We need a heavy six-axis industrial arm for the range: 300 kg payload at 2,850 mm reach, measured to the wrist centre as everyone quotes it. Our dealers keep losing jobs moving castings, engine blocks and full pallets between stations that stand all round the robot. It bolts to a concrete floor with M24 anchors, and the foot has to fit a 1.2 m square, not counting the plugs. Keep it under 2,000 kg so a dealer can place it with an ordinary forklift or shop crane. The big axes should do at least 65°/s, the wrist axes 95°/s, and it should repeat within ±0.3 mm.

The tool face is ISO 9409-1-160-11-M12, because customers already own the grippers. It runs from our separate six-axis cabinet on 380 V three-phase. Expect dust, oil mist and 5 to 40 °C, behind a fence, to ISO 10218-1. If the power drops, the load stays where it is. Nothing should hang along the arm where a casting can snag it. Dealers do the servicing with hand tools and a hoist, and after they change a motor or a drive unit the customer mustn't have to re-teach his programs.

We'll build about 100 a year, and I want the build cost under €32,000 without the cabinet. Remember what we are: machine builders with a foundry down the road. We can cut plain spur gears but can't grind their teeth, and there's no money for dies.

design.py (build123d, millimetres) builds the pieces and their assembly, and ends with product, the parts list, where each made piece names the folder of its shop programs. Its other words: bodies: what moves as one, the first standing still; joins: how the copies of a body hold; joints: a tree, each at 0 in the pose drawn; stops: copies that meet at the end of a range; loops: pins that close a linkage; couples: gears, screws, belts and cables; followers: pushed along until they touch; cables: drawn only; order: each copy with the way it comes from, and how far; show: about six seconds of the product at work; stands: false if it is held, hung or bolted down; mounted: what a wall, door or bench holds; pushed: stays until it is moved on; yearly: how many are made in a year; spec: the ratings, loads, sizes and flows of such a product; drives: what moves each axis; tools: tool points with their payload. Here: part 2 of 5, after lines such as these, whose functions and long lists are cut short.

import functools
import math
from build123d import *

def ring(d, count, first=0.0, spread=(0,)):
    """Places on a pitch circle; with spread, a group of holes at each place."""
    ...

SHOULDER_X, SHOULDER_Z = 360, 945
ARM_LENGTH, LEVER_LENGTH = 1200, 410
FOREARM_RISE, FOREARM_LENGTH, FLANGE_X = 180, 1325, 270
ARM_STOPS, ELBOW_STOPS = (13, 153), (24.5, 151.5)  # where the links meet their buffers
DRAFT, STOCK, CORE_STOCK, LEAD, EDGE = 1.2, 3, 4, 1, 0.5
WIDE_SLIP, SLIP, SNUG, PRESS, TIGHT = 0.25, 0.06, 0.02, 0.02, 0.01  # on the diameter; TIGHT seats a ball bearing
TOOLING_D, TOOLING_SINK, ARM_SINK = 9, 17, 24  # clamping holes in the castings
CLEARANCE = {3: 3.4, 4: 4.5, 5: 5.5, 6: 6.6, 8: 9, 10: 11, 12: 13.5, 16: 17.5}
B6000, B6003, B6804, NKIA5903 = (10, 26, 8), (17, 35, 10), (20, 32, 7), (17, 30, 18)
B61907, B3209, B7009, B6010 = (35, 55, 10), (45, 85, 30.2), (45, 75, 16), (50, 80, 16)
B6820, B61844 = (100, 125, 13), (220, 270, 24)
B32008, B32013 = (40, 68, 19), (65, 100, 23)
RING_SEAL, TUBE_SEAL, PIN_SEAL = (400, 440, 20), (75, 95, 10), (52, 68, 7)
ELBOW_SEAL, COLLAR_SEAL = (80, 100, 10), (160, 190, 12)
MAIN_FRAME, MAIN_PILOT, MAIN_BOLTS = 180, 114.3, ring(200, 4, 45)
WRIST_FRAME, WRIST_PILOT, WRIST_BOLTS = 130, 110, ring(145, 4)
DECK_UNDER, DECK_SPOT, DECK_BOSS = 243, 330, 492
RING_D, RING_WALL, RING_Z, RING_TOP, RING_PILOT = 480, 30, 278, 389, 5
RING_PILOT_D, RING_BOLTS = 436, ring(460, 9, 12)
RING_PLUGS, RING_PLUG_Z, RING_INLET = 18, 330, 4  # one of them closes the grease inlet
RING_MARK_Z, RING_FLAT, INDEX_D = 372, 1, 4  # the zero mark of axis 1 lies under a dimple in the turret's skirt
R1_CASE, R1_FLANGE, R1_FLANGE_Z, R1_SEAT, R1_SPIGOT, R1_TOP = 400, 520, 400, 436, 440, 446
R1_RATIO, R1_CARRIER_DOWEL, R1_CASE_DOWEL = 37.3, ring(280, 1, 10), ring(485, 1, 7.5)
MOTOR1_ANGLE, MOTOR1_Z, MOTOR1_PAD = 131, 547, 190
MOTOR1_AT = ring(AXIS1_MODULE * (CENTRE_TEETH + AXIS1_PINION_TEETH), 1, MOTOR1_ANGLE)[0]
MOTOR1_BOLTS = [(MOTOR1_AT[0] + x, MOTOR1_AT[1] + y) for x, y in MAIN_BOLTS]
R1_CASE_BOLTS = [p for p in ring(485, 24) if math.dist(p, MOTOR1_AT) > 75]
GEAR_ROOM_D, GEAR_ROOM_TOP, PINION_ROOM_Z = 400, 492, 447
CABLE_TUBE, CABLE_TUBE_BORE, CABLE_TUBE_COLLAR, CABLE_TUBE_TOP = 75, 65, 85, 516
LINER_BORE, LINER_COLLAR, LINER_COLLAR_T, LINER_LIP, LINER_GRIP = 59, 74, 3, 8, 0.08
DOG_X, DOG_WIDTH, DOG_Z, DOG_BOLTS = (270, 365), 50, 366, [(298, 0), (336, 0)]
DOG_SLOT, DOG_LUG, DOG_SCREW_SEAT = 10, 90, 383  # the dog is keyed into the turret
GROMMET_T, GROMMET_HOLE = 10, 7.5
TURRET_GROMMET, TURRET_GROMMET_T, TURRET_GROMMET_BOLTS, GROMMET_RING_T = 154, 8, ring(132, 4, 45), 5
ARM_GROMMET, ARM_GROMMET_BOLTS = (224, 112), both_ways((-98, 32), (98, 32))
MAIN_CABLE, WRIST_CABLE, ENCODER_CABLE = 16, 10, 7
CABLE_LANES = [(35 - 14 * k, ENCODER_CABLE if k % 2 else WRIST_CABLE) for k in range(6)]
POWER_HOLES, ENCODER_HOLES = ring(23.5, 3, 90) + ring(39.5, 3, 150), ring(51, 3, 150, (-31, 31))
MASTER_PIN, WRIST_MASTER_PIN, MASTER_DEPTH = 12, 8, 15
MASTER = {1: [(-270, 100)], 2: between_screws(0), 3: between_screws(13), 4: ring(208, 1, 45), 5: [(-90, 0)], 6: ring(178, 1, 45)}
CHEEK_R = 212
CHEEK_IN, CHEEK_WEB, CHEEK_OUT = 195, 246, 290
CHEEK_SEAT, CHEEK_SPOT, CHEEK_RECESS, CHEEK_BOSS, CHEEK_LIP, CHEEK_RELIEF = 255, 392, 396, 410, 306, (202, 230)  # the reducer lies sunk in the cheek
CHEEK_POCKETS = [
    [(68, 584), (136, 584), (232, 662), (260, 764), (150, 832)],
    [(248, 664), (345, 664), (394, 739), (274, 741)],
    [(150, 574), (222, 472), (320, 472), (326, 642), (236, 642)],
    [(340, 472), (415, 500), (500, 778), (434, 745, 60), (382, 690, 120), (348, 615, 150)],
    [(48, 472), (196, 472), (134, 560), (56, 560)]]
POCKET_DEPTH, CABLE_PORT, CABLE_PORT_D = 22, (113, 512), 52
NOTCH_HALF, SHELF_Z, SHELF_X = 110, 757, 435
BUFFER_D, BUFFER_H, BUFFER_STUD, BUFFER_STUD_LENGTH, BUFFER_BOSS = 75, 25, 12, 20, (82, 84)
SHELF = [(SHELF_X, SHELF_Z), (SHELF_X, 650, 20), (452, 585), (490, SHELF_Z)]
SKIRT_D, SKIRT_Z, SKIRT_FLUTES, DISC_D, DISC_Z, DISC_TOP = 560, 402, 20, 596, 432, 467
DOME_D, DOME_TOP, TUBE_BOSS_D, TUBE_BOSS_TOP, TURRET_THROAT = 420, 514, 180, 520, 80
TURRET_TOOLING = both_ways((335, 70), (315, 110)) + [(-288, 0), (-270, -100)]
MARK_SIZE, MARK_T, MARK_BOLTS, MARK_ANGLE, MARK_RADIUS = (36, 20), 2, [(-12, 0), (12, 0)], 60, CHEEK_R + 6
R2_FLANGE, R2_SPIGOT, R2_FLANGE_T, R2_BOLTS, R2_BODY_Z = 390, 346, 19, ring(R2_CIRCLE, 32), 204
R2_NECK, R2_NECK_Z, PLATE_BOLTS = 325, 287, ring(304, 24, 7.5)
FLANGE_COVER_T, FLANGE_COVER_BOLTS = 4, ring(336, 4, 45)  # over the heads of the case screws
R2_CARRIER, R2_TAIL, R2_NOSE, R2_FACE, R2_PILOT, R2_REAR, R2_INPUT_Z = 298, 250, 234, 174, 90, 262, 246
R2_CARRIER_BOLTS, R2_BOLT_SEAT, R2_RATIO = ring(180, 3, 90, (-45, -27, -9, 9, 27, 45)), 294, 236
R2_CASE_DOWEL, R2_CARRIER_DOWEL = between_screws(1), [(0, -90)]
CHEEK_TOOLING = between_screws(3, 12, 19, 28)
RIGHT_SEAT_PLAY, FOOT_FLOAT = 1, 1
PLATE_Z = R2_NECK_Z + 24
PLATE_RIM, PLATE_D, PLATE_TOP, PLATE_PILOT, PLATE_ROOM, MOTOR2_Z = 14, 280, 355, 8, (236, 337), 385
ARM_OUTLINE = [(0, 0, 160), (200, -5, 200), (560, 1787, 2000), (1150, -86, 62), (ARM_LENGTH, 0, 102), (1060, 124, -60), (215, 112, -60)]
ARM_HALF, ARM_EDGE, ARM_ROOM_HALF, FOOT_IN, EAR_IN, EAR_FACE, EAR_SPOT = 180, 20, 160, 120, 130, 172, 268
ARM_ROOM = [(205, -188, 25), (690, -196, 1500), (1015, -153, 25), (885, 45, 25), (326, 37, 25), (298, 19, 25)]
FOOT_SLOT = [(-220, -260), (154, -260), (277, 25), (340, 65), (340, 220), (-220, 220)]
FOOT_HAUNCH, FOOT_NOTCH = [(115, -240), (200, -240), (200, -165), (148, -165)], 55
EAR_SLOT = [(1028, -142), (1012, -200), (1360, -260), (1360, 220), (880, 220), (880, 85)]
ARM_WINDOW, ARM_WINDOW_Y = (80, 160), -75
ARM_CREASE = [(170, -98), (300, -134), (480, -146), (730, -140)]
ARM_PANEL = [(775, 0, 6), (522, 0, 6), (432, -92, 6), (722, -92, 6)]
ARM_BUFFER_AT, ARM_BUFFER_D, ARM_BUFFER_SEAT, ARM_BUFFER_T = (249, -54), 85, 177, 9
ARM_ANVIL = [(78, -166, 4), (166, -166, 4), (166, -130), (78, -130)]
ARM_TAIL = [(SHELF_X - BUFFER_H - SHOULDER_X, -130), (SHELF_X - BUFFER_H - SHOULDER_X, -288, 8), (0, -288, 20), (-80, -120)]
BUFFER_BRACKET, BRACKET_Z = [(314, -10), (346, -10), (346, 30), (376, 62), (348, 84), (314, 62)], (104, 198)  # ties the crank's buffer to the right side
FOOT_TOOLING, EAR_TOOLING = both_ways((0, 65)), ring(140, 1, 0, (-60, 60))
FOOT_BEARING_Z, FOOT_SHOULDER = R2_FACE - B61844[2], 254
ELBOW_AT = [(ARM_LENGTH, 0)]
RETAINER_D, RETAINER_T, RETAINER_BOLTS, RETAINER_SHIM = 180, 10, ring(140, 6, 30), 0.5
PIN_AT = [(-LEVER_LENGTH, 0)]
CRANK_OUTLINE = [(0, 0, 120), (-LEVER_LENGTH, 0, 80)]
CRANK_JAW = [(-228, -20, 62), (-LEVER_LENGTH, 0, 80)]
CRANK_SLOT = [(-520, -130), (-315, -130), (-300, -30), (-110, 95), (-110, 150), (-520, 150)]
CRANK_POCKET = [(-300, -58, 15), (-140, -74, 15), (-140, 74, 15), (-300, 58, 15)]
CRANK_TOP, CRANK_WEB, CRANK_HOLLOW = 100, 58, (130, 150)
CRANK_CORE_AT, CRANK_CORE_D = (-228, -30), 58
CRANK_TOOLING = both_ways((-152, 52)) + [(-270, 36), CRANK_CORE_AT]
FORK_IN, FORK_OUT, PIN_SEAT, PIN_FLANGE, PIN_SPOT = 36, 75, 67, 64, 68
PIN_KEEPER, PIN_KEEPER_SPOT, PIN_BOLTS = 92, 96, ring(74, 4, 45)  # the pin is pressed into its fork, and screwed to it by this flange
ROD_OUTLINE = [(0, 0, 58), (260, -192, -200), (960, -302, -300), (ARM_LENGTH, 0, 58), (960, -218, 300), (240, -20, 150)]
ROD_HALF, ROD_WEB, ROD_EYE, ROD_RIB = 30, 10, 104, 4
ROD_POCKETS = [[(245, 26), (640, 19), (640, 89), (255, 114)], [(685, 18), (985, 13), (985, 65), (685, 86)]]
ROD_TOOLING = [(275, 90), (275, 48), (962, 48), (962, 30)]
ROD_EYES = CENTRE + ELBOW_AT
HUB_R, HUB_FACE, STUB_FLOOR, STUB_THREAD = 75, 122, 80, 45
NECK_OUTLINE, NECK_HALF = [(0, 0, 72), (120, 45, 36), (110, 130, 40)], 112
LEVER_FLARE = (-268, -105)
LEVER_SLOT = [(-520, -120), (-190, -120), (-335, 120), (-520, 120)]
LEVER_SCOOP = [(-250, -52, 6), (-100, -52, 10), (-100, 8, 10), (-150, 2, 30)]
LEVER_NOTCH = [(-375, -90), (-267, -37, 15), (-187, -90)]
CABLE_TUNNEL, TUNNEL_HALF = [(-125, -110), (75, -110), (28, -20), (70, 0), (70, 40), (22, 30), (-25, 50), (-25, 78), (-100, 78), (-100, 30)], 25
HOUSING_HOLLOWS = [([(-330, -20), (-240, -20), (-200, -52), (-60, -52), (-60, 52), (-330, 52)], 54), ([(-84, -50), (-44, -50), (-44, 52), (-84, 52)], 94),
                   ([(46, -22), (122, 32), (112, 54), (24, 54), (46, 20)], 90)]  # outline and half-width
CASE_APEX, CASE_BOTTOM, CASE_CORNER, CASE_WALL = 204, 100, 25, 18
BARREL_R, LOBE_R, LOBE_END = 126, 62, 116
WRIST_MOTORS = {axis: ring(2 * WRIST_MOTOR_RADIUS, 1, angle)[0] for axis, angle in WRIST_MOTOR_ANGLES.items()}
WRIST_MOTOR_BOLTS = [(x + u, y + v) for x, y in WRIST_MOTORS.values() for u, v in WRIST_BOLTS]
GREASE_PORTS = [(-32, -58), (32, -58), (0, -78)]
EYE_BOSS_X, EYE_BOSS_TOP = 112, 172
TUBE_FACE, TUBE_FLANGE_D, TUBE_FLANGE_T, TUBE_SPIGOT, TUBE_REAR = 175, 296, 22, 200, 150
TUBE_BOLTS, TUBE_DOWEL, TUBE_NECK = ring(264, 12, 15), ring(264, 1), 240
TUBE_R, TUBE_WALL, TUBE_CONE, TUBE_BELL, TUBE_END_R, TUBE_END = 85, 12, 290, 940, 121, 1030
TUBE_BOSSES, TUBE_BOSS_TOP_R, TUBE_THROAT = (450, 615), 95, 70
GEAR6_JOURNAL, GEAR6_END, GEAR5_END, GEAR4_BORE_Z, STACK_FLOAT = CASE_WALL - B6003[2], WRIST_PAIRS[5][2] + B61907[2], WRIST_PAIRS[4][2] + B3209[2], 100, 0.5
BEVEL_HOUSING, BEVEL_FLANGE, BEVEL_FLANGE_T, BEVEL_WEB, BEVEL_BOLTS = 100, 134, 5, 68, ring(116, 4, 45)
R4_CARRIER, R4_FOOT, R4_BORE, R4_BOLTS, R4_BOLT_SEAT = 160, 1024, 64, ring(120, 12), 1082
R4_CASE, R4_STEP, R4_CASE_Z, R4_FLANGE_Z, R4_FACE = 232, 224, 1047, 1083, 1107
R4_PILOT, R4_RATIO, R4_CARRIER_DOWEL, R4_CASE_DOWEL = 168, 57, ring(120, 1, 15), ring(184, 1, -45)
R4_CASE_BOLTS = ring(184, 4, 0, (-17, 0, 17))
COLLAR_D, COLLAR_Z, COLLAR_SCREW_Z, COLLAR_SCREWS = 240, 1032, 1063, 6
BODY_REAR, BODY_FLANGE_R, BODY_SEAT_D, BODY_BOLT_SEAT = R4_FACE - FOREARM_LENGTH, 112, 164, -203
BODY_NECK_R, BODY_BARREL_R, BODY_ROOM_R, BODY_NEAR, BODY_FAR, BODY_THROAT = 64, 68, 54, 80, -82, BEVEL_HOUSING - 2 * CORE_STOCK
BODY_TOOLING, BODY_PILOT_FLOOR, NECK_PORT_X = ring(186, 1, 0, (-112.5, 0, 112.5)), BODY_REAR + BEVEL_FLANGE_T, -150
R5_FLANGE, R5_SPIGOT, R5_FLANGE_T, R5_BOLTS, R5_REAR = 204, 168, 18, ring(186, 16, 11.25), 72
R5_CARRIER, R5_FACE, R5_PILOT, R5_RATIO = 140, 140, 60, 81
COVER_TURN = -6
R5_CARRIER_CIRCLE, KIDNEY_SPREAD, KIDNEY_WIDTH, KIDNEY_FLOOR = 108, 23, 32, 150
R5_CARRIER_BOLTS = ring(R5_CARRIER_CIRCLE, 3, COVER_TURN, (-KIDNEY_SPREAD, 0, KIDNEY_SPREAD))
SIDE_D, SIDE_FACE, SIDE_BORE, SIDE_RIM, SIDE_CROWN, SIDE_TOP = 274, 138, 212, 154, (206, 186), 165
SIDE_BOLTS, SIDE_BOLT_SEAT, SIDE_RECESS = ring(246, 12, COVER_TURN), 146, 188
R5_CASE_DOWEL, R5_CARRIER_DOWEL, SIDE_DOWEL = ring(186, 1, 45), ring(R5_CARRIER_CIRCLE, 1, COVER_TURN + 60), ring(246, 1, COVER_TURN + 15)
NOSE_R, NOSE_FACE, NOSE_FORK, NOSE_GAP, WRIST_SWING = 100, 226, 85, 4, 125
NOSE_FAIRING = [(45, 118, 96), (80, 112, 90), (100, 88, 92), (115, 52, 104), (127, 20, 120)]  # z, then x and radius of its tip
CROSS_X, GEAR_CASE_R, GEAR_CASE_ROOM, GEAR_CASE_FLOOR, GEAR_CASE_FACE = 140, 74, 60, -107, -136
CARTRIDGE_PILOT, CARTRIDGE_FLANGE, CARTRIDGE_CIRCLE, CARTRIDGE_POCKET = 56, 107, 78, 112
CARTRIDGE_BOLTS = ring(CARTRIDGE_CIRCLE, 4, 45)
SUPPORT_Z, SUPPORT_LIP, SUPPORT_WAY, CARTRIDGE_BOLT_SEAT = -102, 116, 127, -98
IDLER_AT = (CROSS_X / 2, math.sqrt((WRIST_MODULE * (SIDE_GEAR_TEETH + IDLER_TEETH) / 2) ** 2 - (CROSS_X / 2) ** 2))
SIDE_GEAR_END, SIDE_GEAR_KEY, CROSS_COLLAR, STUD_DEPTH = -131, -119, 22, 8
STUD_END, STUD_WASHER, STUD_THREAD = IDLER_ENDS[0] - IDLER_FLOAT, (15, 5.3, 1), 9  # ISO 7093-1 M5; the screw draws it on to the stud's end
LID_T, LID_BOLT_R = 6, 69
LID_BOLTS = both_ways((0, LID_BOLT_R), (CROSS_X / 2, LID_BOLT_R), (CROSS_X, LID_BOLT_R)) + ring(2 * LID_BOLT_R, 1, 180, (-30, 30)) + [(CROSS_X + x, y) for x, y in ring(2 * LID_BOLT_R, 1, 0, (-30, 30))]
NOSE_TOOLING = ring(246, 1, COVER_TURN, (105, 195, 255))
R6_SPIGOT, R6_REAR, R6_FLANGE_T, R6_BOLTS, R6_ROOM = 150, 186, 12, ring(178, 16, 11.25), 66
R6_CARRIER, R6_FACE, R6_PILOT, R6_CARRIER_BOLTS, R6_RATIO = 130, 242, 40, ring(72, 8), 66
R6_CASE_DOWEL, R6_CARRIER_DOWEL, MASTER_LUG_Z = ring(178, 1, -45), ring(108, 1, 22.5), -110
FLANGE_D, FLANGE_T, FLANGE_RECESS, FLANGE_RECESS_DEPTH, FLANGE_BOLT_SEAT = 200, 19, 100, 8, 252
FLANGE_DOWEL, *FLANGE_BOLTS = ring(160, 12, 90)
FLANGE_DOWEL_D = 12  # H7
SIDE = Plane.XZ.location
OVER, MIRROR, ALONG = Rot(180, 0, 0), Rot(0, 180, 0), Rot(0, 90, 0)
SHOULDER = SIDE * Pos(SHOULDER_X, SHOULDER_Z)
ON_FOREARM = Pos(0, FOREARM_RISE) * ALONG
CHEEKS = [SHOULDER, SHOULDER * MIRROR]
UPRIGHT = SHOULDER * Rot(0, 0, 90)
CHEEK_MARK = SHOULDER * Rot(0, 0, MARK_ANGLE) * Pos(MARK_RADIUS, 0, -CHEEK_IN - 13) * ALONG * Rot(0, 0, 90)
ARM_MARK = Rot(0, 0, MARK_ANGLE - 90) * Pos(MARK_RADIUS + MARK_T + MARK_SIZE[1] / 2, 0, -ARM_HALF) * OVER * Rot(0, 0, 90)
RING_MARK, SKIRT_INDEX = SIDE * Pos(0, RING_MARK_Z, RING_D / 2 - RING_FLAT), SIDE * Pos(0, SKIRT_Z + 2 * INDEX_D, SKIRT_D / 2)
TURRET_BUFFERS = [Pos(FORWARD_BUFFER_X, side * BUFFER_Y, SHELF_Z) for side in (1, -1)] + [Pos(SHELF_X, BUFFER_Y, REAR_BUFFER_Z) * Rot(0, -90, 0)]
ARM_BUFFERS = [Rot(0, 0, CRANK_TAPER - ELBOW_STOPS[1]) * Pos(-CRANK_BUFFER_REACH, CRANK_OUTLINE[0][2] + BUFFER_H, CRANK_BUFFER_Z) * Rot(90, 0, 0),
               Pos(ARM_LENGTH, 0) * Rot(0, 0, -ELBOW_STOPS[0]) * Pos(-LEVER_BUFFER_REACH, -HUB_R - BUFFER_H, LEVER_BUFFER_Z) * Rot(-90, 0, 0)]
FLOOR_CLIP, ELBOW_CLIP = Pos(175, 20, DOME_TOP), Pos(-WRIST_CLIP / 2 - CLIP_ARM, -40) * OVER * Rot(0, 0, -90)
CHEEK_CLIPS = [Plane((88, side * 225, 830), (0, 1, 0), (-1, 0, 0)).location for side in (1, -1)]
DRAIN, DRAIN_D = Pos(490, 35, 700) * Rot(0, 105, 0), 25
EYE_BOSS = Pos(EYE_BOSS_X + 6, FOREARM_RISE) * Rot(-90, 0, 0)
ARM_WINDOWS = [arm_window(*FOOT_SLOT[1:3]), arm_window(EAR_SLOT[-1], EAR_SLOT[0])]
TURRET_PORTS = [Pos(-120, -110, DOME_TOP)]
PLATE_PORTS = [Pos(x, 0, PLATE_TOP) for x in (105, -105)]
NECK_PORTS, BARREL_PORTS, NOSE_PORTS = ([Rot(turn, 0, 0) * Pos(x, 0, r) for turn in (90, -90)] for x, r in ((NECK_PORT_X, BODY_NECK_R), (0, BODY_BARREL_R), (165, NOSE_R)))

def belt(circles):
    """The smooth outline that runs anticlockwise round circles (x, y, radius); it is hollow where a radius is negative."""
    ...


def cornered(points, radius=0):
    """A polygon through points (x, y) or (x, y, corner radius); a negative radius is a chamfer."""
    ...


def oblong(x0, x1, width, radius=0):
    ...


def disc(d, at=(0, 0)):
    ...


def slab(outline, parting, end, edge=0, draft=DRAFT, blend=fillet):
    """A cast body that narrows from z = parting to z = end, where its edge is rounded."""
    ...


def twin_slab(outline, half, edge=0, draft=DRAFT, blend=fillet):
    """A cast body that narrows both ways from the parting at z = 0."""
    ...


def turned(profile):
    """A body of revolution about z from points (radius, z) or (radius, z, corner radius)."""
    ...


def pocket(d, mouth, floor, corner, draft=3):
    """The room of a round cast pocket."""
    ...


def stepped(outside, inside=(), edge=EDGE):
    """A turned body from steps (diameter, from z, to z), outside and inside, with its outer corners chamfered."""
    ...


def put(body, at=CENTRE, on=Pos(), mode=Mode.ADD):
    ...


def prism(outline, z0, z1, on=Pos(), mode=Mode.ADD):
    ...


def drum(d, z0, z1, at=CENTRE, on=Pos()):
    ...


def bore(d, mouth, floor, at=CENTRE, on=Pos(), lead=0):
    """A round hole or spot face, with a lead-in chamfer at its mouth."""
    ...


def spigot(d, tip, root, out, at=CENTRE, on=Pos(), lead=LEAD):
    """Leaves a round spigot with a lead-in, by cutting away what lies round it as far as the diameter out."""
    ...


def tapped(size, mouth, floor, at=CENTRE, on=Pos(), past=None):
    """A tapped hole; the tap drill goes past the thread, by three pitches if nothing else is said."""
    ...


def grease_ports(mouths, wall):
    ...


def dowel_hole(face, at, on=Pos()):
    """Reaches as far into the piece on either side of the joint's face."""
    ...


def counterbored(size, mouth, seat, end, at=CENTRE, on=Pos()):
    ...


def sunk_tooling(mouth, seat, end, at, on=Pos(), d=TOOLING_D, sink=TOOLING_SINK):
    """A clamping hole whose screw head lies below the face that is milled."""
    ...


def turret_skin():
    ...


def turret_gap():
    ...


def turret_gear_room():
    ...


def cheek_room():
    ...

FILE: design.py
@functools.cache
def turret_casting():
    with BuildPart() as casting:
        add(turret_skin())
        add(turret_gap(), mode=Mode.SUBTRACT)
        for side in (1, -1):
            prism(cornered(SHELF), side * NOTCH_HALF, side * (CHEEK_WEB + 4), SIDE)
        add(turned([(0, SKIRT_Z - STOCK), (SKIRT_D / 2, SKIRT_Z - STOCK), (SKIRT_D / 2, DISC_Z), (DISC_D / 2, DISC_Z + 1, -2), (DISC_D / 2, DISC_TOP),
                    (DOME_D / 2, DOME_TOP), (85, DOME_TOP), (78, TUBE_BOSS_TOP + STOCK), (0, TUBE_BOSS_TOP + STOCK)]))
        # seat of the axis 1 motor, and the far cheek's relief for it
        pad = oblong(-MOTOR1_PAD / 2, MOTOR1_PAD / 2, MOTOR1_PAD, 20)
        prism(oblong(-MOTOR1_PAD, MOTOR1_PAD / 2 + 8, MOTOR1_PAD + 60), MOTOR1_Z + STOCK, SHOULDER_Z, Pos(*MOTOR1_AT), Mode.SUBTRACT)
        prism(pad, DISC_Z + 8, MOTOR1_Z + STOCK, Pos(*MOTOR1_AT))
        for cheek in CHEEKS:
            drum(CHEEK_BOSS, CHEEK_IN, CHEEK_SEAT, on=cheek)
        add(turret_gear_room(), mode=Mode.SUBTRACT)
        bore(MAIN_PILOT - 2 * CORE_STOCK, MOTOR1_Z + STOCK, PINION_ROOM_Z, [MOTOR1_AT])
        for outline in CHEEK_POCKETS:
            for side in (1, -1):
                put(slab(cornered(outline, 9), side * (CHEEK_OUT + 1), side * (CHEEK_OUT - POCKET_DEPTH), 3, 5, chamfer), on=SIDE, mode=Mode.SUBTRACT)  # the blend at the floor
        put(cheek_room(), on=CHEEKS[0], mode=Mode.SUBTRACT)
        put(cheek_room(), on=CHEEKS[1], mode=Mode.SUBTRACT)
        for side in (1, -1):
            bore(CABLE_PORT_D, side * CHEEK_OUT, side * CHEEK_WEB, [CABLE_PORT], SIDE)
        bore(16, SKIRT_Z - STOCK, DISC_Z - 1, ring(SKIRT_D + 6, SKIRT_FLUTES, 9))
        # lugs: for the dog, on the right cheek, and for the zero mark
        prism(oblong(DOG_X[0], DOG_X[1] - 8, DOG_LUG, 6), SKIRT_Z - STOCK, DISC_Z + 16)
        put(slab(oblong(CHEEK_R - 22, CHEEK_R + 4, 50, 5), CHEEK_IN, CHEEK_IN + 42, draft=2), on=SHOULDER * Rot(0, 0, 8))
        prism(oblong(-23, 23, 24, 4), -25, 0, CHEEK_MARK)
        for clip in CHEEK_CLIPS:
            prism(square(28, 4), -24, 0, clip)
    return casting.part


def make_turret():
    with BuildPart() as turret:
        add(turret_casting())
        bore(2 * DISC_D, SKIRT_Z - STOCK, SKIRT_Z)
        bore(R1_FLANGE + 4, R1_SEAT - STOCK, R1_SEAT)
        bore(R1_SPIGOT, R1_SEAT, R1_TOP + 1, lead=LEAD)
        bore(B6820[1], GEAR_ROOM_TOP, GEAR_ROOM_TOP + B6820[2], lead=LEAD)
        bore(B6820[1] - 9, GEAR_ROOM_TOP, GEAR_ROOM_TOP + B6820[2] + 2)
        tapped(12, R1_SEAT, R1_SEAT + 24, R1_CASE_BOLTS)
        dowel_hole(R1_SEAT, R1_CASE_DOWEL)
        prism(oblong(R1_FLANGE / 2 - 10, DOG_X[1], DOG_WIDTH + SLIP), SKIRT_Z, SKIRT_Z + DOG_SLOT, mode=Mode.SUBTRACT)
        tapped(16, SKIRT_Z + DOG_SLOT, SKIRT_Z + DOG_SLOT + 30, DOG_BOLTS)
        bore(TUBE_BOSS_D, TUBE_BOSS_TOP + STOCK, TUBE_BOSS_TOP)
        bore(TUBE_SEAL[1], TUBE_BOSS_TOP, TUBE_BOSS_TOP - TUBE_SEAL[2], lead=LEAD)
        prism(oblong(-MOTOR1_PAD / 2 - 2, MOTOR1_PAD / 2 + 2, MOTOR1_PAD + 4, 10), MOTOR1_Z, MOTOR1_Z + STOCK, Pos(*MOTOR1_AT), Mode.SUBTRACT)
        bore(MAIN_PILOT, MOTOR1_Z, MOTOR1_Z - 8, [MOTOR1_AT], lead=LEAD)
        tapped(12, MOTOR1_Z, MOTOR1_Z - 26, MOTOR1_BOLTS)
        for cheek, play in zip(CHEEKS, (RIGHT_SEAT_PLAY, 0)):
            bore(CHEEK_SPOT, CHEEK_OUT, CHEEK_SEAT, on=cheek)
            bore(R2_SPIGOT + play, CHEEK_SEAT, CHEEK_RELIEF[1], on=cheek, lead=LEAD)
            tapped(12, CHEEK_SEAT, CHEEK_SEAT - 24, R2_BOLTS, cheek)
            sunk_tooling(CHEEK_SEAT, CHEEK_SEAT - 5, 0, CHEEK_TOOLING, cheek)
        tapped(6, TUBE_BOSS_TOP, TUBE_BOSS_TOP - 10, TURRET_GROMMET_BOLTS, past=2)
        grease_ports(TURRET_PORTS, DOME_TOP - GEAR_ROOM_TOP)
        for seat in TURRET_BUFFERS:
            tapped(BUFFER_STUD, 0, -BUFFER_STUD_LENGTH - 3, on=seat)
        for seat in (FLOOR_CLIP, *CHEEK_CLIPS):
            tapped(6, 0, -13, on=seat)
        dowel_hole(CHEEK_SEAT, R2_CASE_DOWEL, CHEEKS[1])
        bore(MASTER_PIN, DOME_TOP, SKIRT_Z, MASTER[1])
        bore(MASTER_PIN, -CHEEK_OUT, -CHEEK_IN, MASTER[2], UPRIGHT)
        bore(MASTER_PIN, CHEEK_OUT, CHEEK_IN, MASTER[3], SHOULDER)
        tapped(4, 0, -9, MARK_BOLTS, CHEEK_MARK)
        bore(INDEX_D, 0, -INDEX_D, on=SKIRT_INDEX)
        bore(DRAIN_D, 30, -30, on=DRAIN)
        bore(TOOLING_D, SKIRT_Z, DOME_TOP, TURRET_TOOLING)
    return turret.part


def shoulder_plate_casting():
    with BuildPart() as casting:
        add(slab(disc(R2_NECK), PLATE_Z - STOCK, PLATE_Z + PLATE_RIM + STOCK))
        add(slab(disc(PLATE_D), PLATE_Z, PLATE_TOP, 5, 2))
        add(slab(oblong(-MAIN_FRAME / 2 - 2, MAIN_FRAME / 2 + 2, MAIN_FRAME + 4, 16), PLATE_TOP - 1, MOTOR2_Z + STOCK, draft=2))
        add(pocket(PLATE_ROOM[0], PLATE_Z - STOCK, PLATE_ROOM[1], 4), mode=Mode.SUBTRACT)
        bore(MAIN_PILOT - 2 * CORE_STOCK, PLATE_Z, MOTOR2_Z + STOCK)
    return casting.part


def make_shoulder_plate():
    rim = PLATE_Z + PLATE_RIM
    with BuildPart() as plate:
        add(shoulder_plate_casting())
        bore(R2_NECK + 10, PLATE_Z - STOCK, PLATE_Z)
        bore(R2_REAR, PLATE_Z, PLATE_Z + PLATE_PILOT, lead=LEAD)
        prism(disc(R2_NECK + 10) - disc(PLATE_D + 2), rim, rim + STOCK, mode=Mode.SUBTRACT)
        bore(R2_NECK, MOTOR2_Z + STOCK, MOTOR2_Z)
        bore(MAIN_PILOT, MOTOR2_Z, MOTOR2_Z - 8, lead=LEAD)
        bore(CLEARANCE[12], rim, PLATE_Z, PLATE_BOLTS)
        tapped(12, MOTOR2_Z, MOTOR2_Z - 26, MAIN_BOLTS)
        grease_ports(PLATE_PORTS, PLATE_TOP - PLATE_ROOM[1])
    return plate.part


def make_flange_cover():
    """Lies flush in the cheek, and keeps dirt out of the channel of the reducer's screws."""
    with BuildPart() as cover:
        prism(disc(CHEEK_SPOT) - disc(R2_NECK + 1), R2_NECK_Z, R2_NECK_Z + FLANGE_COVER_T)
        bore(CLEARANCE[4], R2_NECK_Z + FLANGE_COVER_T, R2_NECK_Z, FLANGE_COVER_BOLTS)
    return cover.part


# Lower arm, crank and rod

@functools.cache
def arm_skin():
    with BuildPart() as skin:
        add(twin_slab(belt(ARM_OUTLINE), ARM_HALF, ARM_EDGE))
        # the sides fall away ahead of a crease, and carry a sunk panel
        with BuildSketch(mode=Mode.PRIVATE) as facet:
            with BuildLine():
                crease = Spline(*ARM_CREASE)
                Polyline(crease @ 1, (ARM_CREASE[-1][0], -260), (60, -260), (60, -165), crease @ 0)
            make_face()
        fall = cornered([(0, ARM_HALF - 11), (ARM_CREASE[-1][0], ARM_HALF + 0.5), (ARM_CREASE[-1][0], ARM_HALF + 5), (0, ARM_HALF + 5)])
        wedge = extrude(fall.moved(SIDE), 300, mode=Mode.PRIVATE) & slab(facet.sketch, ARM_HALF + 4, ARM_HALF - 12, draft=0)
        panel = slab(cornered(ARM_PANEL), ARM_HALF + 1, ARM_HALF - 2, draft=20)
        add([wedge, wedge.mirror(Plane.XY), panel, panel.mirror(Plane.XY)], mode=Mode.SUBTRACT)
        put(slab(oblong(-21, 21, 24, 4), -20, 0, draft=2), on=ARM_MARK)
        put(twin_slab(cornered(ARM_ANVIL), ARM_HALF - 1, 2), on=Rot(0, 0, -ARM_STOPS[0]))
        put(slab(cornered(ARM_TAIL), -FOOT_IN, 2 - ARM_HALF, 3), on=Rot(0, 0, -ARM_STOPS[1]))
        for seat in ARM_BUFFERS:
            drum(BUFFER_BOSS[0], -BUFFER_BOSS[1], 0, on=seat)
        add(slab(cornered(BUFFER_BRACKET, 6), *BRACKET_Z, 3, blend=chamfer))
    return skin.part


@functools.cache
def arm_room():
    with BuildPart() as room:
        add(twin_slab(cornered(ARM_ROOM), ARM_ROOM_HALF, 11, blend=chamfer))
        prism(cornered(FOOT_SLOT), -FOOT_IN, FOOT_IN)
        for side in (1, -1):
            prism(cornered(FOOT_HAUNCH), side * FOOT_NOTCH, side * FOOT_IN, mode=Mode.SUBTRACT)
        prism(cornered(EAR_SLOT), -EAR_IN, EAR_IN)
        prism(oblong(-ARM_WINDOW[1] / 2, ARM_WINDOW[1] / 2, ARM_WINDOW[0], 30), 100, 1100, Pos(0, ARM_WINDOW_Y) * ALONG)
        drum(FOOT_SHOULDER, 0, ARM_HALF + 1)
        drum(B32013[1] - 2 * CORE_STOCK, -ARM_HALF - 1, ARM_HALF + 1, ELBOW_AT)
    return room.part


@functools.cache
def arm_casting():
    with BuildPart() as casting:
        add(arm_skin())
        add(arm_room(), mode=Mode.SUBTRACT)
    return casting.part


def make_lower_arm():
    with BuildPart() as arm:
        add(arm_casting())
        bore(B61844[1], ARM_HALF, FOOT_BEARING_Z - FOOT_FLOAT, lead=LEAD)
        bore(R2_NOSE, -ARM_HALF, -R2_FACE, lead=LEAD)
        tapped(16, -R2_FACE, -R2_FACE + 36, R2_CARRIER_BOLTS)
        for side in (1, -1):
            bore(EAR_SPOT, side * ARM_HALF, side * EAR_FACE, ELBOW_AT)
            bore(B32013[1], side * EAR_FACE, 0, ELBOW_AT, lead=LEAD)
            tapped(8, side * EAR_FACE, side * (EAR_FACE - 20), RETAINER_BOLTS, Pos(ARM_LENGTH, 0))
            sunk_tooling(side * EAR_FACE, side * (EAR_FACE - 8), 0, EAR_TOOLING, Pos(ARM_LENGTH, 0), sink=ARM_SINK)
        bore(ARM_BUFFER_D + 3, ARM_HALF, ARM_BUFFER_SEAT, [ARM_BUFFER_AT])
        tapped(10, ARM_BUFFER_SEAT, ARM_BUFFER_SEAT - 20, [ARM_BUFFER_AT])
        tapped(4, 0, -9, MARK_BOLTS, ARM_MARK)
        for seat in ARM_BUFFERS:
            tapped(BUFFER_STUD, 0, -BUFFER_STUD_LENGTH - 3, on=seat)
        dowel_hole(-R2_FACE, R2_CARRIER_DOWEL)
        bore(MASTER_PIN, -ARM_HALF, MASTER_DEPTH - ARM_HALF, MASTER[2])
        for window in ARM_WINDOWS:
            tapped(6, 0, -10, ARM_GROMMET_BOLTS, window)
        sunk_tooling(-R2_FACE, 8 - R2_FACE, 0, FOOT_TOOLING, sink=ARM_SINK)
    return arm.part


def crank_slot():
    with BuildPart() as slot:
        prism(cornered(CRANK_SLOT), -FORK_IN, FORK_IN)
        drum(PIN_SEAL[0] - 2 * CORE_STOCK, -FORK_OUT, CRANK_TOP, PIN_AT)
    return slot.part


@functools.cache
def crank_casting():
    with BuildPart() as casting:
        add(slab(belt(CRANK_OUTLINE), FORK_IN, CRANK_TOP, 10))
        add(slab(belt(CRANK_JAW), FORK_IN, -FORK_OUT, 10))
        add(slab(disc(R2_NOSE + 2), CRANK_TOP - 12, R2_FACE + 6 + STOCK))
        add(slab(cornered(CRANK_POCKET), CRANK_TOP, CRANK_WEB, 8, 3), mode=Mode.SUBTRACT)
        add(pocket(CRANK_HOLLOW[0], FORK_IN, CRANK_HOLLOW[1], 9), mode=Mode.SUBTRACT)
        add(pocket(CRANK_HOLLOW[0] + 44, FORK_IN, CRANK_TOP + 16, 9), mode=Mode.SUBTRACT)
        put(pocket(CRANK_CORE_D, -FORK_OUT, FORK_IN - 4, 5), [CRANK_CORE_AT], mode=Mode.SUBTRACT)
        add(crank_slot(), mode=Mode.SUBTRACT)
    return casting.part


def pin_seats(top):
    """In a fork whose upper jaw ends at top."""
    for side, face, spot_d in ((1, top, PIN_SPOT), (-1, FORK_OUT, PIN_KEEPER_SPOT)):
        bore(spot_d, side * face, side * PIN_SEAT, PIN_AT)
        bore(PIN_SEAL[0], side * PIN_SEAT, 0, PIN_AT, lead=LEAD)
    tapped(8, -PIN_SEAT, 16 - PIN_SEAT, PIN_BOLTS, Pos(*PIN_AT[0]))


def make_crank():
    top = R2_FACE + 6
    with BuildPart() as crank:
        add(crank_casting())
        bore(R2_NOSE + 10, top + STOCK, top)
        spigot(R2_PILOT - SLIP, top, R2_FACE, R2_NOSE + 10)
        spigot(B61844[0], R2_FACE, FOOT_BEARING_Z, R2_NOSE + 10)
        tapped(16, R2_FACE, R2_FACE - 36, R2_CARRIER_BOLTS)
        dowel_hole(R2_FACE, R2_CARRIER_DOWEL)
        pin_seats(CRANK_TOP)
        bore(MASTER_PIN, CRANK_TOP, CRANK_TOP - MASTER_DEPTH, MASTER[3])
        bore(TOOLING_D, CRANK_TOP, -FORK_OUT, CRANK_TOOLING)
    return crank.part


@functools.cache
def rod_casting():
    with BuildPart() as casting:
        add(twin_slab(belt(ROD_OUTLINE), ROD_HALF, 8, 2))
        for side in (1, -1):
            put(slab(disc(ROD_EYE), side * (ROD_HALF - 9), side * (ROD_HALF + STOCK), draft=5), ROD_EYES)
            for outline in ROD_POCKETS:
                add(slab(cornered(outline, 18), side * ROD_HALF, side * ROD_WEB, 3, 18, chamfer), mode=Mode.SUBTRACT)
        bore(B32008[1] - 2 * CORE_STOCK, ROD_HALF + STOCK, -ROD_HALF - STOCK, ROD_EYES)
    return casting.part


def make_rod():
    with BuildPart() as rod:
        add(rod_casting())
        for side in (1, -1):
            bore(ROD_EYE + 10, side * (ROD_HALF + STOCK), side * ROD_HALF, ROD_EYES)
            bore(B32008[1], side * ROD_HALF, side * ROD_RIB, ROD_EYES, lead=LEAD)
        bore(TOOLING_D, ROD_WEB, -ROD_WEB, ROD_TOOLING)
    return rod.part


# Elbow housing and forearm

def case_outline(inset=0):
    """The face that carries the three wrist motors, each turned 45 degrees."""
    apex, bottom = CASE_APEX - inset * math.sqrt(2), CASE_BOTTOM - inset
    return cornered([(apex, 0), (0, apex), (-apex, 0), (bottom - apex, -bottom), (apex - bottom, -bottom)], CASE_CORNER - inset)


def lever_section(x, half):
    lean = half * math.tan(math.radians(DRAFT))
    side = [(-half, -HUB_R + lean, 12), (0, -HUB_R), (half, -HUB_R + lean, 12)]
    return cornered(side + [(-p[0], -p[1], *p[2:]) for p in side]).moved(Pos(x, 0) * ALONG)

@functools.cache
def housing_skin():
    with BuildPart() as skin:
        prism(case_outline(), -STOCK, 16, ON_FOREARM)
        put(slab(case_outline(), 16, 30, draft=50), on=ON_FOREARM)
        put(turned([(0, 10), (BARREL_R - 30, 10), (BARREL_R, 60, 40), (BARREL_R, TUBE_REAR - 14, -5), (TUBE_FLANGE_D / 2, TUBE_REAR - 4, -2),
                    (TUBE_FLANGE_D / 2, TUBE_FACE + STOCK), (0, TUBE_FACE + STOCK)]), on=ON_FOREARM)
        put(turned([(0, 10), (LOBE_R, 10), (LOBE_R, LOBE_END - 6, 18), (0, LOBE_END)]), WRIST_MOTORS.values(), ON_FOREARM)
        put(slab(disc(44), BARREL_R - 10, EYE_BOSS_TOP, 4, 3), on=Pos(EYE_BOSS_X, FOREARM_RISE) * Rot(-90, 0, 0))
        add(twin_slab(belt(NECK_OUTLINE), NECK_HALF, 10))
        add(twin_slab(disc(2 * HUB_R + 2), HUB_FACE + STOCK))
        # the lever flares from its fork to the hub
        loft([lever_section(LEVER_FLARE[0], FORK_OUT), lever_section(LEVER_FLARE[1], HUB_FACE - 3), lever_section(0, HUB_FACE - 3)], ruled=True)
        add(twin_slab(cornered([(LEVER_FLARE[0] + 15, -HUB_R), (LEVER_FLARE[0] + 15, HUB_R), (-LEVER_LENGTH - HUB_R, HUB_R, 72), (-LEVER_LENGTH - HUB_R, -HUB_R, 45)]), FORK_OUT, 12))
        for side in (1, -1):
            add(slab(cornered(LEVER_SCOOP), side * (HUB_FACE + 2), side * (FORK_OUT + 2), draft=2), mode=Mode.SUBTRACT)
            add(slab(disc(B32013[0] - 2 * CORE_STOCK), side * (HUB_FACE + STOCK), side * (STUB_FLOOR + STOCK), 4, 3), mode=Mode.SUBTRACT)
    return skin.part


@functools.cache
def housing_room():
    with BuildPart() as room:
        put(turned([(0, CASE_WALL), (84, CASE_WALL), (BARREL_R - 18, 66), (BARREL_R - 18, TUBE_REAR - 10, -3), (TUBE_SPIGOT / 2 - CORE_STOCK, TUBE_REAR - 4),
                    (TUBE_SPIGOT / 2 - CORE_STOCK, TUBE_FACE + STOCK), (0, TUBE_FACE + STOCK)]), on=ON_FOREARM)
        put(turned([(0, -STOCK), (LOBE_R - 13, -STOCK), (LOBE_R - 13, LOBE_END - 16, -4), (0, LOBE_END - 14)]), WRIST_MOTORS.values(), ON_FOREARM)
        prism(cornered(CABLE_TUNNEL, 8), -TUNNEL_HALF, TUNNEL_HALF)
        prism(cornered(LEVER_SLOT), -FORK_IN, FORK_IN)
        prism(cornered(LEVER_NOTCH), -HUB_FACE, HUB_FACE)
        for outline, half in HOUSING_HOLLOWS:
            add(twin_slab(cornered(outline, 9), half, 4, blend=chamfer))
        drum(PIN_SEAL[0] - 2 * CORE_STOCK, -FORK_OUT, FORK_OUT, PIN_AT)
    return room.part


@functools.cache
def housing_casting():
    with BuildPart() as casting:
        add(housing_skin())
        add(housing_room(), mode=Mode.SUBTRACT)
    return casting.part


def make_elbow_housing():
    with BuildPart() as housing:
        add(housing_casting())
        prism(oblong(-CASE_APEX, CASE_APEX, 2 * CASE_BOTTOM + 2 * CASE_APEX).moved(Pos(0, CASE_APEX - 1)), -6 * STOCK, 0, ON_FOREARM, Mode.SUBTRACT)
        bore(WRIST_PILOT, 0, 8, WRIST_MOTORS.values(), ON_FOREARM, LEAD)
        tapped(8, 0, 13, WRIST_MOTOR_BOLTS, ON_FOREARM, 2)
        sunk_tooling(0, 3, CASE_WALL + 4, GREASE_PORTS, ON_FOREARM, 10)
        bore(TUBE_FLANGE_D + 4, TUBE_FACE + STOCK, TUBE_FACE, on=ON_FOREARM)
        bore(TUBE_SPIGOT, TUBE_FACE, TUBE_REAR - 2, on=ON_FOREARM, lead=LEAD)
        bore(B6003[1], CASE_WALL, GEAR6_JOURNAL - STACK_FLOAT, on=ON_FOREARM, lead=EDGE)
        bore(28, CASE_WALL, GEAR6_JOURNAL - 2, on=ON_FOREARM)
        tapped(12, TUBE_FACE, TUBE_FACE - 22, TUBE_BOLTS, ON_FOREARM)
        dowel_hole(TUBE_FACE, TUBE_DOWEL, ON_FOREARM)
        tapped(6, 0, -12, on=ON_FOREARM * ELBOW_CLIP, past=2)
        for side in (1, -1):
            bore(2 * HUB_R + 4, side * (HUB_FACE + STOCK), side * HUB_FACE)
            bore(B32013[0], side * HUB_FACE, side * STUB_FLOOR, lead=LEAD)
            tapped(16, side * STUB_FLOOR, side * STUB_THREAD)
        pin_seats(FORK_OUT)
        tapped(16, EYE_BOSS_TOP, EYE_BOSS_TOP - 30, on=EYE_BOSS)  # for a DIN 580 eye bolt
    return housing.part


def tube_room():
    inner, throat = TUBE_R - TUBE_WALL, TUBE_THROAT / 2
    return turned([(0, TUBE_REAR - STOCK), (throat, TUBE_REAR - STOCK), (throat, TUBE_FACE + 2), (94, TUBE_FACE + 10, -8), (inner, TUBE_CONE), (inner, TUBE_BELL),
                   (98, R4_FOOT - 38, -7), (throat, R4_FOOT - 34), (throat, TUBE_END + STOCK), (0, TUBE_END + STOCK)])


@functools.cache
def tube_casting():
    flange, back = TUBE_FLANGE_D / 2, TUBE_FACE + TUBE_FLANGE_T + STOCK
    with BuildPart() as casting:
        add(turned([(0, TUBE_REAR - STOCK), (TUBE_SPIGOT / 2 + STOCK, TUBE_REAR - STOCK), (TUBE_SPIGOT / 2 + STOCK, TUBE_FACE - STOCK), (flange, TUBE_FACE - STOCK),
                    (flange, back), (112, back, -4), (TUBE_R, TUBE_CONE, 60), (TUBE_R, TUBE_BELL - 6), (TUBE_R + 6, TUBE_BELL), (TUBE_R + 7, TUBE_BELL + 12),
                    (TUBE_END_R, TUBE_BELL + 42, 20), (TUBE_END_R, TUBE_END + STOCK), (0, TUBE_END + STOCK)]))
        put(slab(disc(36), TUBE_R - 6, TUBE_BOSS_TOP_R, 3, 10), [(0, -z) for z in TUBE_BOSSES], Rot(-90, 0, 0))
        add(tube_room(), mode=Mode.SUBTRACT)
    return casting.part


def make_forearm_tube():
    back = TUBE_FACE + TUBE_FLANGE_T
    with BuildPart() as tube:
        add(tube_casting())
        bore(TUBE_FLANGE_D, TUBE_REAR - STOCK, TUBE_REAR)
        spigot(TUBE_SPIGOT - SLIP, TUBE_REAR, TUBE_FACE, TUBE_FLANGE_D + 10)
        bore(B6010[1], TUBE_REAR, TUBE_REAR + B6010[2], lead=LEAD)
        prism(disc(TUBE_FLANGE_D + 10) - disc(TUBE_NECK), back, back + STOCK, mode=Mode.SUBTRACT)
        bore(CLEARANCE[12], back, TUBE_FACE, TUBE_BOLTS)
        bore(TUBE_FLANGE_D, TUBE_END + STOCK, TUBE_END)
        bore(R4_CARRIER, TUBE_END, R4_FOOT, lead=LEAD)
        bore(B6010[1], R4_FOOT, R4_FOOT - B6010[2], lead=LEAD)
        tapped(12, R4_FOOT, R4_FOOT - 25, R4_BOLTS)
        dowel_hole(TUBE_FACE, TUBE_DOWEL)
        dowel_hole(R4_FOOT, R4_CARRIER_DOWEL)
        bore(WRIST_MASTER_PIN, TUBE_END, TUBE_END - MASTER_DEPTH, MASTER[4])
        tapped(8, TUBE_BOSS_TOP_R, TUBE_BOSS_TOP_R - 12, [(0, -z) for z in TUBE_BOSSES], Rot(-90, 0, 0))
    return tube.part


# Wrist

def body_room():
    with BuildPart() as room:
        add(turned([(0, BODY_FAR - STOCK), (CARTRIDGE_PILOT / 2 - CORE_STOCK, BODY_FAR - STOCK), (CARTRIDGE_PILOT / 2 - CORE_STOCK, -56), (BODY_ROOM_R, -54, -4),
                    (BODY_ROOM_R, 52), (R5_SPIGOT / 2 - 10, R5_REAR - 4), (R5_SPIGOT / 2 - 10, BODY_NEAR + STOCK), (0, BODY_NEAR + STOCK)]))
        put(turned([(0, BODY_REAR - STOCK), (BODY_THROAT / 2, BODY_REAR - STOCK), (BODY_THROAT / 2, -66), (BODY_ROOM_R - 3, -60), (BODY_ROOM_R - 3, 0), (0, 0)]), on=ALONG)
    return room.part


@functools.cache
def body_casting():
    with BuildPart() as casting:
        put(turned([(0, BODY_REAR - STOCK), (BODY_FLANGE_R, BODY_REAR - STOCK), (BODY_FLANGE_R, BODY_BOLT_SEAT + STOCK, 5),
                    (BODY_NECK_R, BODY_BOLT_SEAT + STOCK, 16), (BODY_NECK_R, 0), (0, 0)]), on=ALONG)
        add(turned([(0, BODY_FAR - STOCK), (BODY_BARREL_R, BODY_FAR - STOCK), (BODY_BARREL_R, 36, 12), (R5_FLANGE / 2, 54, 4), (R5_FLANGE / 2, BODY_NEAR + STOCK), (0, BODY_NEAR + STOCK)]))
        add(body_room(), mode=Mode.SUBTRACT)
    return casting.part


def make_wrist_body():
    with BuildPart() as body:
        add(body_casting())
        bore(2 * BODY_FLANGE_R + 10, BODY_REAR - STOCK, BODY_REAR, on=ALONG)
        bore(R4_PILOT, BODY_REAR, BODY_PILOT_FLOOR, on=ALONG, lead=LEAD)
        bore(BEVEL_HOUSING, BODY_PILOT_FLOOR, -BODY_ROOM_R, on=ALONG, lead=LEAD)
        tapped(6, BODY_PILOT_FLOOR, BODY_PILOT_FLOOR + 13, BEVEL_BOLTS, ALONG)
        prism(disc(2 * BODY_FLANGE_R + 10) - disc(BODY_SEAT_D), BODY_BOLT_SEAT, BODY_BOLT_SEAT + STOCK, ALONG, Mode.SUBTRACT)
        bore(CLEARANCE[10], BODY_BOLT_SEAT, BODY_REAR, R4_CASE_BOLTS, ALONG)
        bore(R5_FLANGE + 10, BODY_NEAR + STOCK, BODY_NEAR)
        bore(R5_SPIGOT, BODY_NEAR, R5_REAR - 1, lead=LEAD)
        tapped(8, BODY_NEAR, BODY_NEAR - 19, R5_BOLTS)
        bore(2 * BODY_BARREL_R + 10, BODY_FAR - STOCK, BODY_FAR)
        bore(CARTRIDGE_PILOT, BODY_FAR, -50, lead=LEAD)
        bore(8, BODY_FAR, -40, CARTRIDGE_BOLTS)
        bore(TOOLING_D, BODY_NEAR, 30, BODY_TOOLING)
        dowel_hole(BODY_REAR, R4_CASE_DOWEL, ALONG)
        dowel_hole(BODY_NEAR, R5_CASE_DOWEL)
        bore(WRIST_MASTER_PIN, BODY_BOLT_SEAT, BODY_REAR, MASTER[4], ALONG)
        bore(WRIST_MASTER_PIN, -BODY_NECK_R, WRIST_MASTER_PIN - BODY_NECK_R, MASTER[5])
        grease_ports(NECK_PORTS, BODY_NECK_R - BEVEL_HOUSING / 2)
        grease_ports(BARREL_PORTS, BODY_BARREL_R - BODY_ROOM_R)
    return body.part


def nose_throat():
    """The room in which the wrist body swings."""
    neck, lean = BODY_NECK_R + NOSE_GAP, math.radians(180 - WRIST_SWING)
    tip = neck / math.sin(lean)
    with BuildPart() as throat:
        prism(cornered([(tip, 0, 60), (tip + 160 / math.tan(lean), 160), (-160, 160), (-160, -160), (tip + 160 / math.tan(lean), -160)]), -neck, neck)
        for r, z0 in ((BODY_BARREL_R + NOSE_GAP, -NOSE_FORK), (R5_FLANGE / 2 + NOSE_GAP + 1, 30)):
            prism(disc(2 * r) + cornered([(0.6 * r, 0.7 * r), (0.6 * r, 160), (-160, 160), (-160, -160), (0.6 * r, -160), (0.6 * r, -0.7 * r)]), z0, NOSE_FORK)
    return throat.part


def nose_room():
    with BuildPart() as room:
        add(nose_throat())
        drum(SIDE_BORE - 2 * CORE_STOCK, NOSE_FORK, SIDE_FACE + STOCK)
        drum(SUPPORT_LIP, -NOSE_FORK, GEAR_CASE_FLOOR)
        prism(belt([(0, 0, GEAR_CASE_ROOM), (CROSS_X, 0, GEAR_CASE_ROOM)]), GEAR_CASE_FLOOR, GEAR_CASE_FACE - STOCK)
        put(turned([(0, CROSS_X - 30), (R6_ROOM / 2, CROSS_X - 30, -8), (R6_ROOM / 2, R6_REAR - 6), (R6_SPIGOT / 2 - CORE_STOCK, R6_REAR - 4),
                    (R6_SPIGOT / 2 - CORE_STOCK, NOSE_FACE + STOCK), (0, NOSE_FACE + STOCK)]), on=ALONG)
        put(turned([(0, CROSS_X - 18), (46, CROSS_X - 18, -7), (46, R6_REAR - 14, -7), (0, R6_REAR - 14)]), [(-36, 0)], ALONG)
        drum(CARTRIDGE_PILOT - 2 * CORE_STOCK, GEAR_CASE_FLOOR, 0, [(CROSS_X, 0)])
    return room.part


@functools.cache
def nose_skin():
    with BuildPart() as skin:
        drum(2 * NOSE_R, 60, NOSE_FACE + STOCK, on=ALONG)
        drum(SIDE_D, NOSE_FORK - 5, SIDE_FACE + STOCK)
        loft([belt([(0, 0, SIDE_D / 2 - 2), (x, 0, r)]).moved(Pos(0, 0, z)) for z, x, r in NOSE_FAIRING])
        prism(belt([(0, 0, GEAR_CASE_R), (CROSS_X, 0, GEAR_CASE_R)]), -40, GEAR_CASE_FACE - STOCK)
        prism(belt([(*MASTER[5][0], 12), (0, 0, 24)]), -NOSE_FORK, MASTER_LUG_Z)
    return skin.part


@functools.cache
def nose_casting():
    with BuildPart() as casting:
        add(nose_skin())
        add(nose_room(), mode=Mode.SUBTRACT)
    return casting.part


def make_nose():
    cross = [(CROSS_X, 0)]
    with BuildPart() as nose:
        add(nose_casting())
        bore(SIDE_D + 10, SIDE_FACE + STOCK, SIDE_FACE)
        bore(SIDE_BORE, SIDE_FACE, NOSE_FORK, lead=LEAD)
        tapped(8, SIDE_FACE, SIDE_FACE - 18, SIDE_BOLTS)
        bore(TOOLING_D, SIDE_FACE, 0, NOSE_TOOLING)
        bore(4 * CROSS_X, GEAR_CASE_FACE - STOCK, GEAR_CASE_FACE)
        bore(SUPPORT_WAY, GEAR_CASE_FACE, GEAR_CASE_FLOOR)
        bore(B6820[1], GEAR_CASE_FLOOR, SUPPORT_Z + B6820[2], lead=LEAD)
        bore(CARTRIDGE_POCKET, GEAR_CASE_FLOOR, BODY_FAR, cross)
        bore(CARTRIDGE_PILOT, BODY_FAR, -R6_ROOM / 2 + 12, cross, lead=LEAD)
        tapped(8, BODY_FAR, BODY_FAR + 17, CARTRIDGE_BOLTS, Pos(CROSS_X, 0))
        bore(B6000[0], GEAR_CASE_FLOOR, GEAR_CASE_FLOOR + STUD_DEPTH, [IDLER_AT], lead=EDGE)
        tapped(5, GEAR_CASE_FLOOR + STUD_DEPTH, GEAR_CASE_FLOOR + STUD_DEPTH + STUD_THREAD, [IDLER_AT], past=2)
        tapped(5, GEAR_CASE_FACE, GEAR_CASE_FACE + 12, LID_BOLTS)
        bore(2 * NOSE_R + 10, NOSE_FACE + STOCK, NOSE_FACE, on=ALONG)
        bore(R6_SPIGOT, NOSE_FACE, R6_REAR - 1, on=ALONG, lead=LEAD)
        tapped(8, NOSE_FACE, NOSE_FACE - 15, R6_BOLTS, ALONG)
        dowel_hole(SIDE_FACE, SIDE_DOWEL)
        dowel_hole(NOSE_FACE, R6_CASE_DOWEL, ALONG)
        bore(WRIST_MASTER_PIN, MASTER_LUG_Z, -NOSE_FORK, MASTER[5])
        bore(WRIST_MASTER_PIN, NOSE_FACE, NOSE_FACE - MASTER_DEPTH, MASTER[6], ALONG)
        grease_ports(NOSE_PORTS, NOSE_R - R6_ROOM / 2)
    return nose.part


def kidney(k, width=KIDNEY_WIDTH):
    with BuildSketch() as outline:
        SlotArc(Edge.make_circle(R5_CARRIER_CIRCLE / 2, start_angle=COVER_TURN + 120 * k - KIDNEY_SPREAD, end_angle=COVER_TURN + 120 * k + KIDNEY_SPREAD), width)
    return outline.sketch


def make_side_cover():
    """Takes the torque of axis 5 from the reducer's carrier to the nose."""
    with BuildPart() as cover:
        add(turned([(0, R5_FACE - 6), (R5_PILOT / 2 - SLIP / 2 - LEAD, R5_FACE - 6), (R5_PILOT / 2 - SLIP / 2, R5_FACE - 6 + LEAD), (R5_PILOT / 2 - SLIP / 2, R5_FACE),
                    (SIDE_RECESS / 2, R5_FACE), (SIDE_RECESS / 2, SIDE_FACE - 4), ((SIDE_BORE - WIDE_SLIP) / 2 - LEAD, SIDE_FACE - 4), ((SIDE_BORE - WIDE_SLIP) / 2, SIDE_FACE - 4 + LEAD),
                    ((SIDE_BORE - WIDE_SLIP) / 2, SIDE_FACE), (SIDE_D / 2, SIDE_FACE), (SIDE_D / 2, SIDE_RIM - 2), (SIDE_D / 2 - 2, SIDE_RIM),
                    (SIDE_CROWN[0] / 2, SIDE_RIM), (SIDE_CROWN[1] / 2, SIDE_TOP), (0, SIDE_TOP)]))
        for k in range(3):
            prism(kidney(k), KIDNEY_FLOOR, SIDE_TOP, mode=Mode.SUBTRACT)
        bore(CLEARANCE[12], KIDNEY_FLOOR, R5_FACE, R5_CARRIER_BOLTS)
        counterbored(8, SIDE_RIM, SIDE_BOLT_SEAT, SIDE_FACE, SIDE_BOLTS)
        dowel_hole(R5_FACE, R5_CARRIER_DOWEL)
        dowel_hole(SIDE_FACE, SIDE_DOWEL)
    return cover.part


def make_gear_lid():
    with BuildPart() as lid:
        prism(belt([(0, 0, GEAR_CASE_R), (CROSS_X, 0, GEAR_CASE_R)]), GEAR_CASE_FACE, GEAR_CASE_FACE - LID_T)
        bore(CLEARANCE[5], GEAR_CASE_FACE, GEAR_CASE_FACE - LID_T, LID_BOLTS)
    return lid.part


def make_tool_flange():
    back = FLANGE_X - FLANGE_T
    with BuildPart() as flange:
        add(stepped([(R6_PILOT - SLIP, R6_FACE - 4, R6_FACE), (R6_CARRIER, R6_FACE, back), (FLANGE_D, back, FLANGE_X)],
                    [(20, R6_FACE - 4, FLANGE_X - FLANGE_RECESS_DEPTH), (FLANGE_RECESS, FLANGE_X - FLANGE_RECESS_DEPTH, FLANGE_X)], LEAD))
        counterbored(10, FLANGE_X, FLANGE_BOLT_SEAT, R6_FACE, R6_CARRIER_BOLTS)
        bore(12, FLANGE_X, back, FLANGE_BOLTS)
        bore(FLANGE_DOWEL_D, FLANGE_X, back, [FLANGE_DOWEL])
        dowel_hole(R6_FACE, R6_CARRIER_DOWEL)
        bore(WRIST_MASTER_PIN, FLANGE_X, back, MASTER[6])
    return flange.part


def make_wrist_collar():
    with BuildPart() as collar:
        add(stepped([(COLLAR_D, COLLAR_Z, R4_FLANGE_Z - 1)], [(COLLAR_SEAL[1], COLLAR_Z, R4_CASE_Z), (R4_STEP + SLIP, R4_CASE_Z, R4_FLANGE_Z - 1)], LEAD))
        for k in range(COLLAR_SCREWS):
            bore(8, COLLAR_D / 2, R4_STEP / 2 - 1, on=collar_screw_frame(k))
        bore(WRIST_MASTER_PIN + 1, R4_CASE_Z, COLLAR_Z, MASTER[4])
    return collar.part


def collar_screw_frame(k):
    return Rot(0, 0, 360 * k / COLLAR_SCREWS - 22) * Pos(0, 0, COLLAR_SCREW_Z) * ALONG


def ring_plug_frame(k):
    return Rot(0, 0, 360 * k / RING_PLUGS + 2) * Pos(0, 0, RING_PLUG_Z) * ALONG


def make_axis_1_ring():
    with BuildPart() as guard:
        prism(disc(RING_D) - disc(RING_D - 2 * RING_WALL), RING_Z, RING_TOP)
        bore(RING_PILOT_D, RING_Z, RING_Z + RING_PILOT + 1, lead=LEAD)
        bore(RING_SEAL[1], RING_TOP, RING_TOP - RING_SEAL[2], lead=LEAD)
        bore(CLEARANCE[8], RING_TOP, RING_Z, RING_BOLTS)
        prism(square(2 * MARK_SIZE[0], 0).moved(Pos(0, MARK_SIZE[0] - MARK_SIZE[1] / 2 - 1)), 0, RING_FLAT, RING_MARK, Mode.SUBTRACT)
        tapped(4, 0, -9, MARK_BOLTS, RING_MARK)
        for k in range(RING_PLUGS):
            tapped(8, RING_D / 2, RING_D / 2 - 12, on=ring_plug_frame(k), past=RING_WALL if k == RING_INLET else None)
    return guard.part


def make_cable_tube():
    with BuildPart() as tube:
        add(stepped([(CABLE_TUBE_COLLAR - 1, DECK_UNDER - 6, DECK_UNDER), (CABLE_TUBE - SLIP, DECK_UNDER, CABLE_TUBE_TOP)],
                    [(CABLE_TUBE_BORE, DECK_UNDER - 6, CABLE_TUBE_TOP)], LEAD))
    return tube.part


def make_tube_liner():
    """Keeps the harness off the steel; its mouths are flared. It hangs by its collar, which passes through the tube seal and lies under the grommet."""
    foot, top, inner, outer = DECK_UNDER - 6 - LINER_LIP, CABLE_TUBE_TOP + LINER_COLLAR_T, LINER_BORE / 2, (CABLE_TUBE_BORE + LINER_GRIP) / 2
    with BuildPart() as liner:
        add(turned([(inner + 1.5, foot), (outer - EDGE, foot), (outer, foot + 2), (outer, CABLE_TUBE_TOP), (LINER_COLLAR / 2, CABLE_TUBE_TOP), (LINER_COLLAR / 2, top - EDGE), (LINER_COLLAR / 2 - EDGE, top),
                    (inner + LEAD, top), (inner, top - 3), (inner, foot + 6)]))
    return liner.part


def make_turret_grommet():
    with BuildPart() as grommet:
        drum(TURRET_GROMMET, 0, TURRET_GROMMET_T)
        for d, holes in ((MAIN_CABLE, POWER_HOLES[:3]), (WRIST_CABLE, POWER_HOLES[3:]), (ENCODER_CABLE, ENCODER_HOLES), (GROMMET_HOLE, TURRET_GROMMET_BOLTS)):
            bore(d, TURRET_GROMMET_T, 0, holes)
    return grommet.part


def make_grommet_ring():
    """Squeezes the turret's grommet on to its seat and round the cables."""
    with BuildPart() as clamp:
        prism(disc(TURRET_GROMMET) - disc(CABLE_TUBE), 0, GROMMET_RING_T)
        bore(CLEARANCE[6], GROMMET_RING_T, 0, TURRET_GROMMET_BOLTS)
    return clamp.part


def make_arm_grommet():
    length, width = ARM_GROMMET
    with BuildPart() as grommet:
        prism(cornered([(-length / 2, 0), (length / 2, 0), (length / 2, width / 2, 10), (-length / 2, width / 2, 10)]), 0, GROMMET_T)
        for x, d in CABLE_LANES:
            bore(d, GROMMET_T, 0, [(x, 0)])
        bore(GROMMET_HOLE, GROMMET_T, 0, [(x, y) for x, y in ARM_GROMMET_BOLTS if y > 0])
    return grommet.part


def make_retainer_shim():
    """Its thickness is chosen to preload the elbow bearings."""
    with BuildPart() as shim:
        prism(disc(RETAINER_D - 2) - disc(B32013[1] + 1), 0, RETAINER_SHIM)
        bore(CLEARANCE[8], RETAINER_SHIM, 0, RETAINER_BOLTS)
    return shim.part
